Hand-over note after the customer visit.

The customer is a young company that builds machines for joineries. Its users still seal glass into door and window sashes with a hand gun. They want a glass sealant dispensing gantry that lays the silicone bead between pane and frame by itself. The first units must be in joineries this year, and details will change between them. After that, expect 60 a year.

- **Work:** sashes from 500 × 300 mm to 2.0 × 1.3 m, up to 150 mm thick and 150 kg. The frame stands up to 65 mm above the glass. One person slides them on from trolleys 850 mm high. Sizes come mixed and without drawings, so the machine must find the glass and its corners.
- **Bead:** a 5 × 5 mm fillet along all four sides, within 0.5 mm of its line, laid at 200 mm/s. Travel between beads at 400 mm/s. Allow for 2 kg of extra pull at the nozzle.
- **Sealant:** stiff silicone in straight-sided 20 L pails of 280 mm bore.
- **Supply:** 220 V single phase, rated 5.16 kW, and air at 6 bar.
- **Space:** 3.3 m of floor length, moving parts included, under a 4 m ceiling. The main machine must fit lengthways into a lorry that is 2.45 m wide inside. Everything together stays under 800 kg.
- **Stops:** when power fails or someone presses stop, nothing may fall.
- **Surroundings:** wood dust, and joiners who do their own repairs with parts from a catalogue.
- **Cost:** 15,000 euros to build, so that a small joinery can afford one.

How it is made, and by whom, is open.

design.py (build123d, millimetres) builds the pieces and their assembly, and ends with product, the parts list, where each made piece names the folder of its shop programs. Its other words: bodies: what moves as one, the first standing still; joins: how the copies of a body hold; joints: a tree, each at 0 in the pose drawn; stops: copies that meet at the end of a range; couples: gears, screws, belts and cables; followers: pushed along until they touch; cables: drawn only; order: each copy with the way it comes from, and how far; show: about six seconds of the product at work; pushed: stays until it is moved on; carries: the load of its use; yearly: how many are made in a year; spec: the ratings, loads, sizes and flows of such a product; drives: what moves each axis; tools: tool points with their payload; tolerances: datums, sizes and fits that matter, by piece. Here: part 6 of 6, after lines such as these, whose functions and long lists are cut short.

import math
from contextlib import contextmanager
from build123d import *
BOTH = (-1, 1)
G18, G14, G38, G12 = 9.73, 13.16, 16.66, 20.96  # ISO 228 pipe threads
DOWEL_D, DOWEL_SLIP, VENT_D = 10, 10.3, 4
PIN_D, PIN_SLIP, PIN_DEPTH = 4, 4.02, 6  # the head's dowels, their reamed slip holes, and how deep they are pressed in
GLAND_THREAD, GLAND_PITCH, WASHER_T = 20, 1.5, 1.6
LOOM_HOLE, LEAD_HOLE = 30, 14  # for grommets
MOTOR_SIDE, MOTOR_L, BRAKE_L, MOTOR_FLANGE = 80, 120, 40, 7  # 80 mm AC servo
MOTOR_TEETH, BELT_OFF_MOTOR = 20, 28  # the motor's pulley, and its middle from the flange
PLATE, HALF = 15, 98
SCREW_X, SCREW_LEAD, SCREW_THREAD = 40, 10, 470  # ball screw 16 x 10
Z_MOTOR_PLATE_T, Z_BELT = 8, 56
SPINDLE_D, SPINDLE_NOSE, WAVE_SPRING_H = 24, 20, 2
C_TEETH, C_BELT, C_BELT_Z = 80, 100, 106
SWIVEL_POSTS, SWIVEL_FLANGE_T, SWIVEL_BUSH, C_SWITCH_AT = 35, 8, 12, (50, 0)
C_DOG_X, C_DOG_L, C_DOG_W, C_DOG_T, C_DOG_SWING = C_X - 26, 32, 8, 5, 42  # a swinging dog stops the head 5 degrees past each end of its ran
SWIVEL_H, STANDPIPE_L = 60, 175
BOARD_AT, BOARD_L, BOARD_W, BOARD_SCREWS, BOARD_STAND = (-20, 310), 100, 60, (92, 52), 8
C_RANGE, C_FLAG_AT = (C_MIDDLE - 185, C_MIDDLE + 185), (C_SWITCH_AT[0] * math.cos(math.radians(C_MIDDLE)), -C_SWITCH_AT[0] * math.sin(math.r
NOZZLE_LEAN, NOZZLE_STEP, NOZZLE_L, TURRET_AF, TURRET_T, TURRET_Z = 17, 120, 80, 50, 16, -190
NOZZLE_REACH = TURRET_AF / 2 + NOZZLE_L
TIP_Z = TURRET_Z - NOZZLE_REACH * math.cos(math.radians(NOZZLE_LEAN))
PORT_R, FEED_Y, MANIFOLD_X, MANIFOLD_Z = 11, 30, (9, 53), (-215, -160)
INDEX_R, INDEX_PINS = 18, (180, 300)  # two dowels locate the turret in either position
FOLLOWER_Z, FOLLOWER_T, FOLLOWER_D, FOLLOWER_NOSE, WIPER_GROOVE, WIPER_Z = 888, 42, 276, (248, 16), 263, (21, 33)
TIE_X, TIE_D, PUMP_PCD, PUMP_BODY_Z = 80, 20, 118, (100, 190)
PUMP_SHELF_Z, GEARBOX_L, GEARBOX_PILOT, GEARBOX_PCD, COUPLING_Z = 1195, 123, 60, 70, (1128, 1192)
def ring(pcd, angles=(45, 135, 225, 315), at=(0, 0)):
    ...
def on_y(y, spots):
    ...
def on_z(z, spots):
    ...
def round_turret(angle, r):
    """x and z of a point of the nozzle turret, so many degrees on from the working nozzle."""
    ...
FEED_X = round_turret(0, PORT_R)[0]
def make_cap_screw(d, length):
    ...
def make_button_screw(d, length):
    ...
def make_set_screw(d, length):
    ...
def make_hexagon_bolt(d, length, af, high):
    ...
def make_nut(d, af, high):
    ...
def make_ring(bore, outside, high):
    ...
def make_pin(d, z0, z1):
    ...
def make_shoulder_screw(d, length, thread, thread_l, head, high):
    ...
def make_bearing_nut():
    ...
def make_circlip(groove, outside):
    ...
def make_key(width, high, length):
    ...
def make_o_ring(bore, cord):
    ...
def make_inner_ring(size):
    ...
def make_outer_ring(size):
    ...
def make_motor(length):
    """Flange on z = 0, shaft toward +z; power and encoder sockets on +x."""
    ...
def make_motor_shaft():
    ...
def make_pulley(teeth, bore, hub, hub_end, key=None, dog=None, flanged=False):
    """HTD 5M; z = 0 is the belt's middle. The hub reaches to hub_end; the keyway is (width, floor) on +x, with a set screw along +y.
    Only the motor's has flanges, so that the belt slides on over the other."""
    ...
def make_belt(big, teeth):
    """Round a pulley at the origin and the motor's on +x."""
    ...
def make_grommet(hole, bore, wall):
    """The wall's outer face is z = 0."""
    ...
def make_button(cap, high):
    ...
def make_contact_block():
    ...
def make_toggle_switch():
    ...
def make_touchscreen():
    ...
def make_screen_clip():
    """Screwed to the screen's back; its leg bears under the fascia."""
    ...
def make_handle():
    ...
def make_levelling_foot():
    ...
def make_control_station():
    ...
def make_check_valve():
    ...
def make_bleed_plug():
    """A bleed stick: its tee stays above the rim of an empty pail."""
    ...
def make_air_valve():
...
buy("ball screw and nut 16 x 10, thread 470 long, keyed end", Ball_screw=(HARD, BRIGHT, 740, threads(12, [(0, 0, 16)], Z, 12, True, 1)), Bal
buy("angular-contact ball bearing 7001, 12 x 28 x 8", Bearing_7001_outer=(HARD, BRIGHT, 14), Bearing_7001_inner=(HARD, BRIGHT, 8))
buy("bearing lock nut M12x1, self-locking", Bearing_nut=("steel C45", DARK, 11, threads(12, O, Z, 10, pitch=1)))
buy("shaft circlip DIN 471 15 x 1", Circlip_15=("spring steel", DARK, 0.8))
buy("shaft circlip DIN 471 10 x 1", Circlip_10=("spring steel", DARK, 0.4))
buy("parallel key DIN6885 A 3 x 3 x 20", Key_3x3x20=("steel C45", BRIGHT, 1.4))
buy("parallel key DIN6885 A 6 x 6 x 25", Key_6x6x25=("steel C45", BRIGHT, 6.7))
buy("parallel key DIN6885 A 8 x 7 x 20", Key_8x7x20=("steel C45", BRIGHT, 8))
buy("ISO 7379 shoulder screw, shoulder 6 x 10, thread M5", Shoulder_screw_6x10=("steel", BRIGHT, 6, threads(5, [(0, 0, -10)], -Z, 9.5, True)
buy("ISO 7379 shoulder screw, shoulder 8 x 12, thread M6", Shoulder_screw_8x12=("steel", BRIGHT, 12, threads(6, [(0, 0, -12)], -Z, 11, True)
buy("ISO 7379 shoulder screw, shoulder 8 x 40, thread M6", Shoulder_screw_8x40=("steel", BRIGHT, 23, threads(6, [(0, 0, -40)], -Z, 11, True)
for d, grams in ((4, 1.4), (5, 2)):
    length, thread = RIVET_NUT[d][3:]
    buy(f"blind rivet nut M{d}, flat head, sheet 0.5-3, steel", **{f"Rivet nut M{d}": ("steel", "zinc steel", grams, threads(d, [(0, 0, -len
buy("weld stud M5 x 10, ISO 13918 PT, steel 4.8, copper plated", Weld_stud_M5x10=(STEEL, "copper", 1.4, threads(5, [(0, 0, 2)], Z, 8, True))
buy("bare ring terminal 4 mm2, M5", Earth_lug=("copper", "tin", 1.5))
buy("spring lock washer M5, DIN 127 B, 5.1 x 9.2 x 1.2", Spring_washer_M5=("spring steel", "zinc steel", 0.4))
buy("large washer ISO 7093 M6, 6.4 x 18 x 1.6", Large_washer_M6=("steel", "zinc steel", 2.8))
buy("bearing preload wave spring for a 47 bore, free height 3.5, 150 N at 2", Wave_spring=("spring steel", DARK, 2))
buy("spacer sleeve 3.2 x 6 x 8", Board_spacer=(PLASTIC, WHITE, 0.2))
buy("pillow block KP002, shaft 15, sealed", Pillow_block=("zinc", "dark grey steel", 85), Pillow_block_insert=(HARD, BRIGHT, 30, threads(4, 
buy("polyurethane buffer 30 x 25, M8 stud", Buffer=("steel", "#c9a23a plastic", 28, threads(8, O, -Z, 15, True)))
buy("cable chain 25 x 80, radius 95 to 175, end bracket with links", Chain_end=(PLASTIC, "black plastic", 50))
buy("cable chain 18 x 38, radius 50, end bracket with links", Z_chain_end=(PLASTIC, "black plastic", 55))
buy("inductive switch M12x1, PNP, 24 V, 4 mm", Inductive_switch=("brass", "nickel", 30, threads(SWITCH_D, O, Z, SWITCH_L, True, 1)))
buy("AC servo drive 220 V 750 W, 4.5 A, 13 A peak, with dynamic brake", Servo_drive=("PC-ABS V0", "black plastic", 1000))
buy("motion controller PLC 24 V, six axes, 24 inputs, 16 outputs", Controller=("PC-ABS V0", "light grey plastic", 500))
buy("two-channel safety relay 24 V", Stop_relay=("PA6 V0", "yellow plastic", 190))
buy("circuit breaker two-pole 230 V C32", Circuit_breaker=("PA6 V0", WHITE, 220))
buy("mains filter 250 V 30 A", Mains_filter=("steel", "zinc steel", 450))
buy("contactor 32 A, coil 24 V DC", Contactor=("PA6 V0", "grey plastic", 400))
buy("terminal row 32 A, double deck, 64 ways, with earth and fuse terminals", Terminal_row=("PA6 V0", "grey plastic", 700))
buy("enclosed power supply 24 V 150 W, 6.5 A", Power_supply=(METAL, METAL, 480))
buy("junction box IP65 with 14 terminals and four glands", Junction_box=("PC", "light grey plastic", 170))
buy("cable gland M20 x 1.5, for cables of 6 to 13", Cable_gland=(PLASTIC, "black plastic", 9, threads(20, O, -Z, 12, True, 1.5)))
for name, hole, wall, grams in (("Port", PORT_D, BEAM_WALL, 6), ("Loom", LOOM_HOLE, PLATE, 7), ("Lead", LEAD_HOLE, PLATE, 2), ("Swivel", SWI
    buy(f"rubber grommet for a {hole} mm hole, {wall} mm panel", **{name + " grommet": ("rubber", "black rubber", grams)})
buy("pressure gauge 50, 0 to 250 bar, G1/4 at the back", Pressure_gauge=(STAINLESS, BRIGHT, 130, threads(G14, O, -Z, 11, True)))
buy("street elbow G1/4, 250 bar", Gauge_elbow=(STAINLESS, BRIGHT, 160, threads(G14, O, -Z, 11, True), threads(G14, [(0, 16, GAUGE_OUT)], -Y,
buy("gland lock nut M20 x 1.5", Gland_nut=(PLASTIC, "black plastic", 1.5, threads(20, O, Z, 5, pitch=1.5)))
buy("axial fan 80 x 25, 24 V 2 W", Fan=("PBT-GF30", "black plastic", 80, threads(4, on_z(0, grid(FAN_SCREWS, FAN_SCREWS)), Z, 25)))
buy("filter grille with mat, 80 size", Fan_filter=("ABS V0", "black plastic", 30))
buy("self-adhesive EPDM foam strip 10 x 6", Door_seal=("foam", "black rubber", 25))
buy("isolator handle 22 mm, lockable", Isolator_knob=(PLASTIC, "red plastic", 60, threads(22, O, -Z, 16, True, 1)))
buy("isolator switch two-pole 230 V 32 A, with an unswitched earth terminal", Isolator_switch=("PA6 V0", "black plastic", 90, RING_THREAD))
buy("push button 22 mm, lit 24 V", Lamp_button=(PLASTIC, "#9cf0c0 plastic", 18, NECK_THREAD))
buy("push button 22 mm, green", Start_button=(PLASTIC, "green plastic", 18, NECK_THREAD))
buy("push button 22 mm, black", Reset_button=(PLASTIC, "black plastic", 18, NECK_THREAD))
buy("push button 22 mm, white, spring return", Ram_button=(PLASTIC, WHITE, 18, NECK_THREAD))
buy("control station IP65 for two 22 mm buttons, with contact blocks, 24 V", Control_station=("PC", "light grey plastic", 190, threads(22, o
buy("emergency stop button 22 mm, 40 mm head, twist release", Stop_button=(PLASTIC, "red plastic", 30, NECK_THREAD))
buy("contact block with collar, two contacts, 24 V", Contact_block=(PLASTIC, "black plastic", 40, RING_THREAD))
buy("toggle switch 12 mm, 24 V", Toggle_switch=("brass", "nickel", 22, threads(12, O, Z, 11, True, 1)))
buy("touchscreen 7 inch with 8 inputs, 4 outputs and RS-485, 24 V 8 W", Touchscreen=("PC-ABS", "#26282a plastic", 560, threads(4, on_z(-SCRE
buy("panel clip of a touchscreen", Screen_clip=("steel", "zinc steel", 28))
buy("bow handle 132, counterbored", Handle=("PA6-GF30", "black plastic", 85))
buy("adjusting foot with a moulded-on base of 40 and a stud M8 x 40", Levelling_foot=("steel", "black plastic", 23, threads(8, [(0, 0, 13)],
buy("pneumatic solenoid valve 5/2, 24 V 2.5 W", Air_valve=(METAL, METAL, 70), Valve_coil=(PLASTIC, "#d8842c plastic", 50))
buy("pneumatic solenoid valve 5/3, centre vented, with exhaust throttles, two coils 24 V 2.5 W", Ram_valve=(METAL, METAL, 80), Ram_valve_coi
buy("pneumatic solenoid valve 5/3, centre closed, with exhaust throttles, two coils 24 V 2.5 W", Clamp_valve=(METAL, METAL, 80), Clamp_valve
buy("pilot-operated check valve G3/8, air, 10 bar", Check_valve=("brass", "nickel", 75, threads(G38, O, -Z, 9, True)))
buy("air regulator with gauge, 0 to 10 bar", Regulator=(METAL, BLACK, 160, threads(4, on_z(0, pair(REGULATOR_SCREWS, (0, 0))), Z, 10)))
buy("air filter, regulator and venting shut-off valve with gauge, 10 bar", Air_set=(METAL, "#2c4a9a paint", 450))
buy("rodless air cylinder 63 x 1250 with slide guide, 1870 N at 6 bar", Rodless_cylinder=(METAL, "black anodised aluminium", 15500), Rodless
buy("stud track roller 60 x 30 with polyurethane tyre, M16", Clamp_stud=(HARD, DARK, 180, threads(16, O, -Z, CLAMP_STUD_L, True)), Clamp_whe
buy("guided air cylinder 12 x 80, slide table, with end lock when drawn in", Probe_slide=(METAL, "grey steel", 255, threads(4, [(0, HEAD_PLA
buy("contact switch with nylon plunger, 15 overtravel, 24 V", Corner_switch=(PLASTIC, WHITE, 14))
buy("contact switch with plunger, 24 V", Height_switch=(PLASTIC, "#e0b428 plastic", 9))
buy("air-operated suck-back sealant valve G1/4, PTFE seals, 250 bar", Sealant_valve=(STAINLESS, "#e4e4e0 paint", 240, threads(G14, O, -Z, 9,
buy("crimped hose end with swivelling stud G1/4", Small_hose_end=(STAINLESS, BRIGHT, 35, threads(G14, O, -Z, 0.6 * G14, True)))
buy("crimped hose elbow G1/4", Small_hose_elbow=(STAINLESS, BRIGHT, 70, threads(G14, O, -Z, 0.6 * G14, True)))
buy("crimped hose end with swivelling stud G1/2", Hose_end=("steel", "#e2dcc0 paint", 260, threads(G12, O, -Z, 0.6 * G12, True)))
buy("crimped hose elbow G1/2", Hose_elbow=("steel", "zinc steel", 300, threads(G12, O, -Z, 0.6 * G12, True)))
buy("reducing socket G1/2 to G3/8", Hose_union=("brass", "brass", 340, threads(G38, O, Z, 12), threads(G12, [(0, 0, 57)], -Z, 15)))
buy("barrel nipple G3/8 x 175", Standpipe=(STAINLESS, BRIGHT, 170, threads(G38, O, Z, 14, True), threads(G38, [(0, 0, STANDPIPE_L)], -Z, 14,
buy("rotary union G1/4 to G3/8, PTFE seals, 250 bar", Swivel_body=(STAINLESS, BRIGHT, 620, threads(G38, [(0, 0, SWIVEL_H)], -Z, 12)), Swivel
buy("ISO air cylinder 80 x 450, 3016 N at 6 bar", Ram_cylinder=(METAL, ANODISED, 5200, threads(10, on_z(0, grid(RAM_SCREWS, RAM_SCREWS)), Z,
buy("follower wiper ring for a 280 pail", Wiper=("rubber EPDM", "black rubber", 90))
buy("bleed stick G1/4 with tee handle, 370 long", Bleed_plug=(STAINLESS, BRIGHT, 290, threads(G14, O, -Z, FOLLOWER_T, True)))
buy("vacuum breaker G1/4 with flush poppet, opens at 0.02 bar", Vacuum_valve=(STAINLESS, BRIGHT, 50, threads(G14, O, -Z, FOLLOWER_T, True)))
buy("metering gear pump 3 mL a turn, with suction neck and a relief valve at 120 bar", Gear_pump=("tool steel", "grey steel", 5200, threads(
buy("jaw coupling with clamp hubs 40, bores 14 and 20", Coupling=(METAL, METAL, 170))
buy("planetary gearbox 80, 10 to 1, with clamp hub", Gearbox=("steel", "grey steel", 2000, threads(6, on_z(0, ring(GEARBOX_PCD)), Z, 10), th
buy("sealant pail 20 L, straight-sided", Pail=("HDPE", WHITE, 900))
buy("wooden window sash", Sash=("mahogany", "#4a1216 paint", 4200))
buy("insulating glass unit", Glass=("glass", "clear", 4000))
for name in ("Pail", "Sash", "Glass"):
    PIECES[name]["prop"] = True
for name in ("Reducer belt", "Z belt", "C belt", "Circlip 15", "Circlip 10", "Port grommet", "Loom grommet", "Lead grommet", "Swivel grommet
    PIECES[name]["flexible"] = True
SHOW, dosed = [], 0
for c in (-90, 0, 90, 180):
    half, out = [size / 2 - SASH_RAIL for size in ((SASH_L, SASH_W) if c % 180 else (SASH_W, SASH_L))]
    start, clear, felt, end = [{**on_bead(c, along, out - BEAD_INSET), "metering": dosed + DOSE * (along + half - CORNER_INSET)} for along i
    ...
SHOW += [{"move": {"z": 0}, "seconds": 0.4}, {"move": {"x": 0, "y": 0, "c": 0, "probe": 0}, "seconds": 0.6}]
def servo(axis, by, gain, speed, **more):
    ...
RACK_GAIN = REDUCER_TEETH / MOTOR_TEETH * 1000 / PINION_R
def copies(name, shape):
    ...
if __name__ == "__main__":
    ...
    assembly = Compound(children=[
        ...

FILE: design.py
        *copies("Bearing nut", make_bearing_nut()),  # Bearing nut
        *copies("Bearing 6000 outer", make_outer_ring(6000)),  # Bearing 6000 outer
        *copies("Bearing 6000 inner", make_inner_ring(6000)),  # Bearing 6000 inner
        *copies("Circlip 10", make_circlip(9.6, 13.5)),  # Circlip 10
        *copies("Brake motor", make_motor(MOTOR_L + BRAKE_L)),  # Brake motor
        *copies("Brake motor shaft", make_motor_shaft()),  # Brake motor shaft
        *copies("Key 3x3x20", make_key(3, 3, 20)),  # Key 3x3x20
        *copies("Screw pulley", make_pulley(MOTOR_TEETH, 10, 36, -18, (3, 6.4))),  # Screw pulley
        *copies("Z belt", make_belt(MOTOR_TEETH, Z_BELT)),  # Z belt
        *copies("Loom grommet", make_grommet(LOOM_HOLE, LOOM_HOLE - 6, PLATE)),  # Loom grommet
        *copies("Bearing 6005 outer", make_outer_ring(6005)),  # Bearing 6005 outer
        *copies("Bearing 6005 inner", make_inner_ring(6005)),  # Bearing 6005 inner
        *copies("Wave spring", make_ring(40, 46.5, WAVE_SPRING_H)),  # Wave spring
        *copies("Key 8x7x20", make_key(8, 7, 20)),  # Key 8x7x20
        *copies("Spindle pulley", make_pulley(C_TEETH, SPINDLE_D, 44, -18, (8, 15.3), C_FLAG_AT)),  # Spindle pulley
        *copies("C belt", make_belt(C_TEETH, C_BELT)),  # C belt
        *copies("Swivel rotor", make_swivel_rotor()),  # Swivel rotor
        *copies("Swivel body", make_swivel_body()),  # Swivel body
        *copies("Swivel grommet", make_grommet(SWIVEL_BUSH, 8, SWIVEL_FLANGE_T)),  # Swivel grommet
        *copies("Shoulder screw 8x12", make_shoulder_screw(8, 12, 6, 11, 13, 5.5)),  # Shoulder screw 8x12
        *copies("Standpipe", make_ring(11, G38, STANDPIPE_L)),  # Standpipe
        *copies("Board spacer", make_ring(3.2, 6, BOARD_STAND)),  # Board spacer
        *copies("Hose union", make_hose_union()),  # Hose union
        *copies("Hose end", make_hose_end(G12, 30, 110, 12)),  # Hose end
        *copies("Small hose elbow", make_hose_elbow(G14, 17, 30, 6)),  # Small hose elbow
        *copies("Sealant valve", make_sealant_valve()),  # Sealant valve
        *copies("Small hose end", make_hose_end(G14, 17, 30, 6)),  # Small hose end
        *copies("O-ring 8x1.5", make_o_ring(8, 1.5)),  # O-ring 8x1.5
        *copies("Probe slide", make_probe_slide()),  # Probe slide
        *copies("Probe table", make_probe_table()),  # Probe table
        *copies("Shoulder screw 6x10", make_shoulder_screw(6, 10, 5, 9.5, 10, 4.5)),  # Shoulder screw 6x10
        *copies("Corner switch", make_corner_switch()),  # Corner switch
        *copies("Height switch", make_height_switch()),  # Height switch
        *copies("Shoulder screw 8x40", make_shoulder_screw(8, 40, 6, 11, 13, 5.5)),  # Shoulder screw 8x40
        *copies("Thin nut M6", make_nut(6, 10, 3)),  # Thin nut M6
        *copies("Regulator", make_regulator()),  # Regulator
        *copies("Levelling foot", make_levelling_foot()),  # Levelling foot
        *copies("Handle", make_handle()),  # Handle
        *copies("Touchscreen", make_touchscreen()),  # Touchscreen
        *copies("Screen clip", make_screen_clip()),  # Screen clip
        *copies("Lamp button", make_button(22, 13)),  # Lamp button
        *copies("Contact block", make_contact_block()),  # Contact block
        *copies("Start button", make_button(22, 13)),  # Start button
        *copies("Reset button", make_button(22, 13)),  # Reset button
        *copies("Stop button", make_button(40, 30)),  # Stop button
        *copies("Toggle switch", make_toggle_switch()),  # Toggle switch
        *copies("Air set", make_air_set()),  # Air set
        *copies("Ram valve", make_air_valve()),  # Ram valve
        *copies("Ram valve coil", make_valve_coil()),  # Ram valve coil
        *copies("Ram cylinder", make_ram_cylinder()),  # Ram cylinder
        *copies("Ram rod", make_ram_rod()),  # Ram rod
        *copies("Check valve", make_check_valve()),  # Check valve
        *copies("Control station", make_control_station()),  # Control station
        *copies("Ram button", make_button(22, 13)),  # Ram button
        *copies("Pail", make_pail()),  # Pail
        *copies("Wiper", make_wiper()),  # Wiper
        *copies("Bleed plug", make_bleed_plug()),  # Bleed plug
        *copies("Vacuum valve", make_hexagon_bolt(G14, FOLLOWER_T, 17, 14)),  # Vacuum valve
        *copies("O-ring 36x3", make_o_ring(36, 3)),  # O-ring 36x3
        *copies("Gear pump", make_gear_pump()),  # Gear pump
        *copies("Gear pump shaft", make_pin(14, PUMP_BODY_Z[1] - 54.9, PUMP_BODY_Z[1] + 35)),  # Gear pump shaft
        *copies("Hose elbow", make_hose_elbow(G12, 27, 70, 12)),  # Hose elbow
        *copies("Gauge elbow", make_gauge_elbow()),  # Gauge elbow
        *copies("Pressure gauge", make_pressure_gauge()),  # Pressure gauge
        *copies("Stud M10x35", make_pin(10, -35, 0)),  # Stud M10x35
        *copies("Coupling", make_coupling()),  # Coupling
        *copies("Gearbox", make_gearbox()),  # Gearbox
        *copies("Gearbox output", make_pin(20, -40, GEARBOX_L - 50.5)),  # Gearbox output
        *copies("Gearbox input", make_gearbox_input()),  # Gearbox input
        *copies("Key 6x6x25", make_key(6, 6, 25)),  # Key 6x6x25
        *copies("Sash", make_sash()),  # Sash
        *copies("Glass", make_glass()),  # Glass
        *copies("Button screw M3x8", make_button_screw(3, 8)),  # Button screw M3x8
        *copies("Button screw M4x10", make_button_screw(4, 10)),  # Button screw M4x10
        *copies("Button screw M4x12", make_button_screw(4, 12)),  # Button screw M4x12
        *copies("Button screw M4x30", make_button_screw(4, 30)),  # Button screw M4x30
        *copies("Button screw M4x8", make_button_screw(4, 8)),  # Button screw M4x8
        *copies("Button screw M5x12", make_button_screw(5, 12)),  # Button screw M5x12
        *copies("Button screw M5x16", make_button_screw(5, 16)),  # Button screw M5x16
        *copies("Cap screw M10x25", make_cap_screw(10, 25)),  # Cap screw M10x25
        *copies("Cap screw M10x40", make_cap_screw(10, 40)),  # Cap screw M10x40
        *copies("Cap screw M3x16", make_cap_screw(3, 16)),  # Cap screw M3x16
        *copies("Cap screw M3x25", make_cap_screw(3, 25)),  # Cap screw M3x25
        *copies("Cap screw M4x10", make_cap_screw(4, 10)),  # Cap screw M4x10
        *copies("Cap screw M4x12", make_cap_screw(4, 12)),  # Cap screw M4x12
        *copies("Cap screw M4x16", make_cap_screw(4, 16)),  # Cap screw M4x16
        *copies("Cap screw M4x20", make_cap_screw(4, 20)),  # Cap screw M4x20
        *copies("Cap screw M4x40", make_cap_screw(4, 40)),  # Cap screw M4x40
        *copies("Cap screw M4x8", make_cap_screw(4, 8)),  # Cap screw M4x8
        *copies("Cap screw M5x10", make_cap_screw(5, 10)),  # Cap screw M5x10
        *copies("Cap screw M5x12", make_cap_screw(5, 12)),  # Cap screw M5x12
        *copies("Cap screw M5x16", make_cap_screw(5, 16)),  # Cap screw M5x16
        *copies("Cap screw M5x20", make_cap_screw(5, 20)),  # Cap screw M5x20
        *copies("Cap screw M5x25", make_cap_screw(5, 25)),  # Cap screw M5x25
        *copies("Cap screw M6x16", make_cap_screw(6, 16)),  # Cap screw M6x16
        *copies("Cap screw M6x20", make_cap_screw(6, 20)),  # Cap screw M6x20
        *copies("Cap screw M6x25", make_cap_screw(6, 25)),  # Cap screw M6x25
        *copies("Cap screw M6x30", make_cap_screw(6, 30)),  # Cap screw M6x30
        *copies("Cap screw M6x40", make_cap_screw(6, 40)),  # Cap screw M6x40
        *copies("Cap screw M6x50", make_cap_screw(6, 50)),  # Cap screw M6x50
        *copies("Cap screw M6x70", make_cap_screw(6, 70)),  # Cap screw M6x70
        *copies("Cap screw M6x8", make_cap_screw(6, 8)),  # Cap screw M6x8
        *copies("Cap screw M8x20", make_cap_screw(8, 20)),  # Cap screw M8x20
        *copies("Dowel 10x20", make_pin(DOWEL_D, 0, 20)),  # Dowel 10x20
        *copies("Dowel 4x12", make_pin(4, 0, 12)),  # Dowel 4x12
        *copies("Levelling screw M16x60", make_hexagon_bolt(16, 60, 24, 10)),  # Levelling screw M16x60
        *copies("Nut M16", make_nut(16, 24, 14.8)),  # Nut M16
        *copies("Nut M20x1.5", make_nut(20, 30, 18)),  # Nut M20x1.5
        *copies("Nut M4", make_nut(4, 7, 3.2)),  # Nut M4
        *copies("Nut M5", make_nut(5, 8, 4.7)),  # Nut M5
        *copies("Nut M6", make_nut(6, 10, 5.2)),  # Nut M6
        *copies("Nut M8", make_nut(8, 13, 6.8)),  # Nut M8
        *copies("Set screw M4x12", make_set_screw(4, 12)),  # Set screw M4x12
        *copies("Set screw M4x4", make_set_screw(4, 4)),  # Set screw M4x4
        *copies("Set screw M4x8", make_set_screw(4, 8)),  # Set screw M4x8
        *copies("Set screw M6x12", make_set_screw(6, 12)),  # Set screw M6x12
        *copies("Set screw M8x12", make_set_screw(8, 12)),  # Set screw M8x12
        *copies("Washer M6", make_ring(6.4, 12, WASHER_T)),  # Washer M6
        *copies("Large washer M6", make_ring(6.4, 18, WASHER_T)),  # Large washer M6
        *copies("Washer M8", make_ring(8.4, 16, WASHER_T)),  # Washer M8
    ])

product = {
    "name": "Glass sealant dispensing gantry",
    "yearly": 60,
    "pieces": PIECES,

    "bodies": BODIES,
    "joins": JOINS,
    "joints": JOINTS,
    "couples": COUPLES,
    "followers": [{"joint": "stop dog", "between": ["Stop dog-1", C_FLAG], "pushed": True}],
    "stops": [{"joint": "stop dog", "at": s * C_DOG_SWING, "between": ["Stop dog-1", screw]} for s, screw in zip(BOTH, DOG_STOPS)],
    "drives": [
        *(servo("x", X_DRIVES[side], RACK_GAIN, 500) for side in BOTH),
        servo("y", Y_DRIVE, RACK_GAIN, 500),
        servo("z", Z_DRIVE, 2000 * math.pi / SCREW_LEAD, 150, brake=True),
        servo("c", C_DRIVE, C_TEETH / MOTOR_TEETH, 180),
        servo("metering", PUMP_DRIVE, 10, 900),
        {"joint": "probe", "by": PROBE_DRIVE, "rated": 50, "peak": 65, "speed": 100},
        {"joint": "clamp", "by": CLAMP_DRIVE, "rated": 1500, "peak": 1870, "speed": 100},  # 150 kg skids on the sleeves at 900 to 1200 N
        *({"joint": "ram", "by": cylinder, "rated": 2400, "peak": 2700, "speed": 30} for cylinder in RAM_DRIVES),  # they pull, on the rod's side
    ],
    "tools": [{"on": "Nozzle-1", "at": list(head.point((0, 0, TIP_Z))), "payload_kg": 2}],
    # Mains, 220 V 32 A: cord (4 mm2), isolator, C32 breaker, filter, two contactors in series, terminal row with a 10 A fuse for each of six servo drives (4.5 A each, 13 A peak).
    # Each drive reaches its motor's two plugs by a screened motor cable (4 x 1 mm2, with earth) and a screened encoder cable, both unbroken, on opposite sides of the chains.
    # The cord's earth core goes from the isolator's unswitched terminal to the earth terminals of the row.
    # Earth wires of 4 mm2, sheathed outside the box, go to chassis, box and bed, electrics panel and pump stand, and through the chains to gantry, carriage, slide and hose braid. The console has only 24 V.
    # 24 V 6.5 A, from the supply behind the filter and a 4 A fuse: controller, stop relay, contactor coils, touchscreen, lamp, fan, Z brake (0.5 A, by its own cable), six valve coils (0.1 A each), switches and buttons.
    # Controller inputs: five home switches and the probe's two, by a 12-core cable through the two junction boxes and the junction board; the pump's three buttons. Outputs: the six coils, the brake.
    # The console's three buttons and two switches are on the touchscreen's inputs, and the lamp on an output; the console's cable carries its 24 V and RS-485 to the controller.
    # The terminal row uses 59 of its 64 ways: mains 16, earth 13, 24 V 10, inputs 10, RS-485 2, coils and brake 8.
    # The stop buttons of console and pump have two contacts and a four-core cable each, straight to the stop relay. It drops both contactors, and the 24 V of brake and coils.
    # Then the drives brake their motors, the sealant valve shuts, the clamp stays where it is, the ram rests on its check valves, and the probe (65 N) lifts off the work and locks.
    # Air, 6 bar: air set, then a regulator each for the ram (2.5 bar, which the pail bears), the clamp (set to the work's weight) and, through the three chains, the head's two valves.
    # Outside the pail the ram moves only while the green button and one of the two white ones are held, one with each hand.
    # A cable with several cores is drawn as one, and plugs, push-in fittings, tees and cable ties are left off
    "cables": CABLES,
    "tolerances": {
        "together": [["Head plate", "Head hub"], ["Head plate", "Nozzle body"]],  # screwed up with the tip on the C axis, then reamed and dowelled
        "Nozzle body": {"features": [{"at": list(p), "position": 0.02} for p in on_y(TURRET_T / 2 + PIN_DEPTH / 2, [round_turret(a, INDEX_R) for a in INDEX_PINS])]},
        "Nozzle turret": {"features": [{"at": list(p), "position": 0.02} for p in on_z(PIN_DEPTH / 2, ring(2 * INDEX_R, range(30, 360, NOZZLE_STEP)))]},
    },
    "order": STEPS[0],
    "show": SHOW,
    "carries": [{"on": [f"Roller sleeve-{k}" for k in (4, 5, 6)], "newtons": 1500}],
    "spec": {
        "grams": 750000,
        "volts": 220,
        "watts": 5160,
        "flows": [  # the bead takes about 80 bar; 120 is where the pump's relief valve opens
            {"of": "silicone sealant", "bar": 120, "in": list(c_axis.point((0, 0, UNION_Z + 164))), "out": list(head.point((0, -28, -17))), "bore": 5},
            {"of": "silicone sealant", "bar": 120, "in": list(head.point((FEED_X, FEED_Y - 39, MANIFOLD_Z[1] + 20))), "out": list(head.point((round_turret(0, NOZZLE_REACH - 2)[0], 0, round_turret(0, NOZZLE_REACH - 2)[1]))), "bore": 2.5},
        ],
    },
}
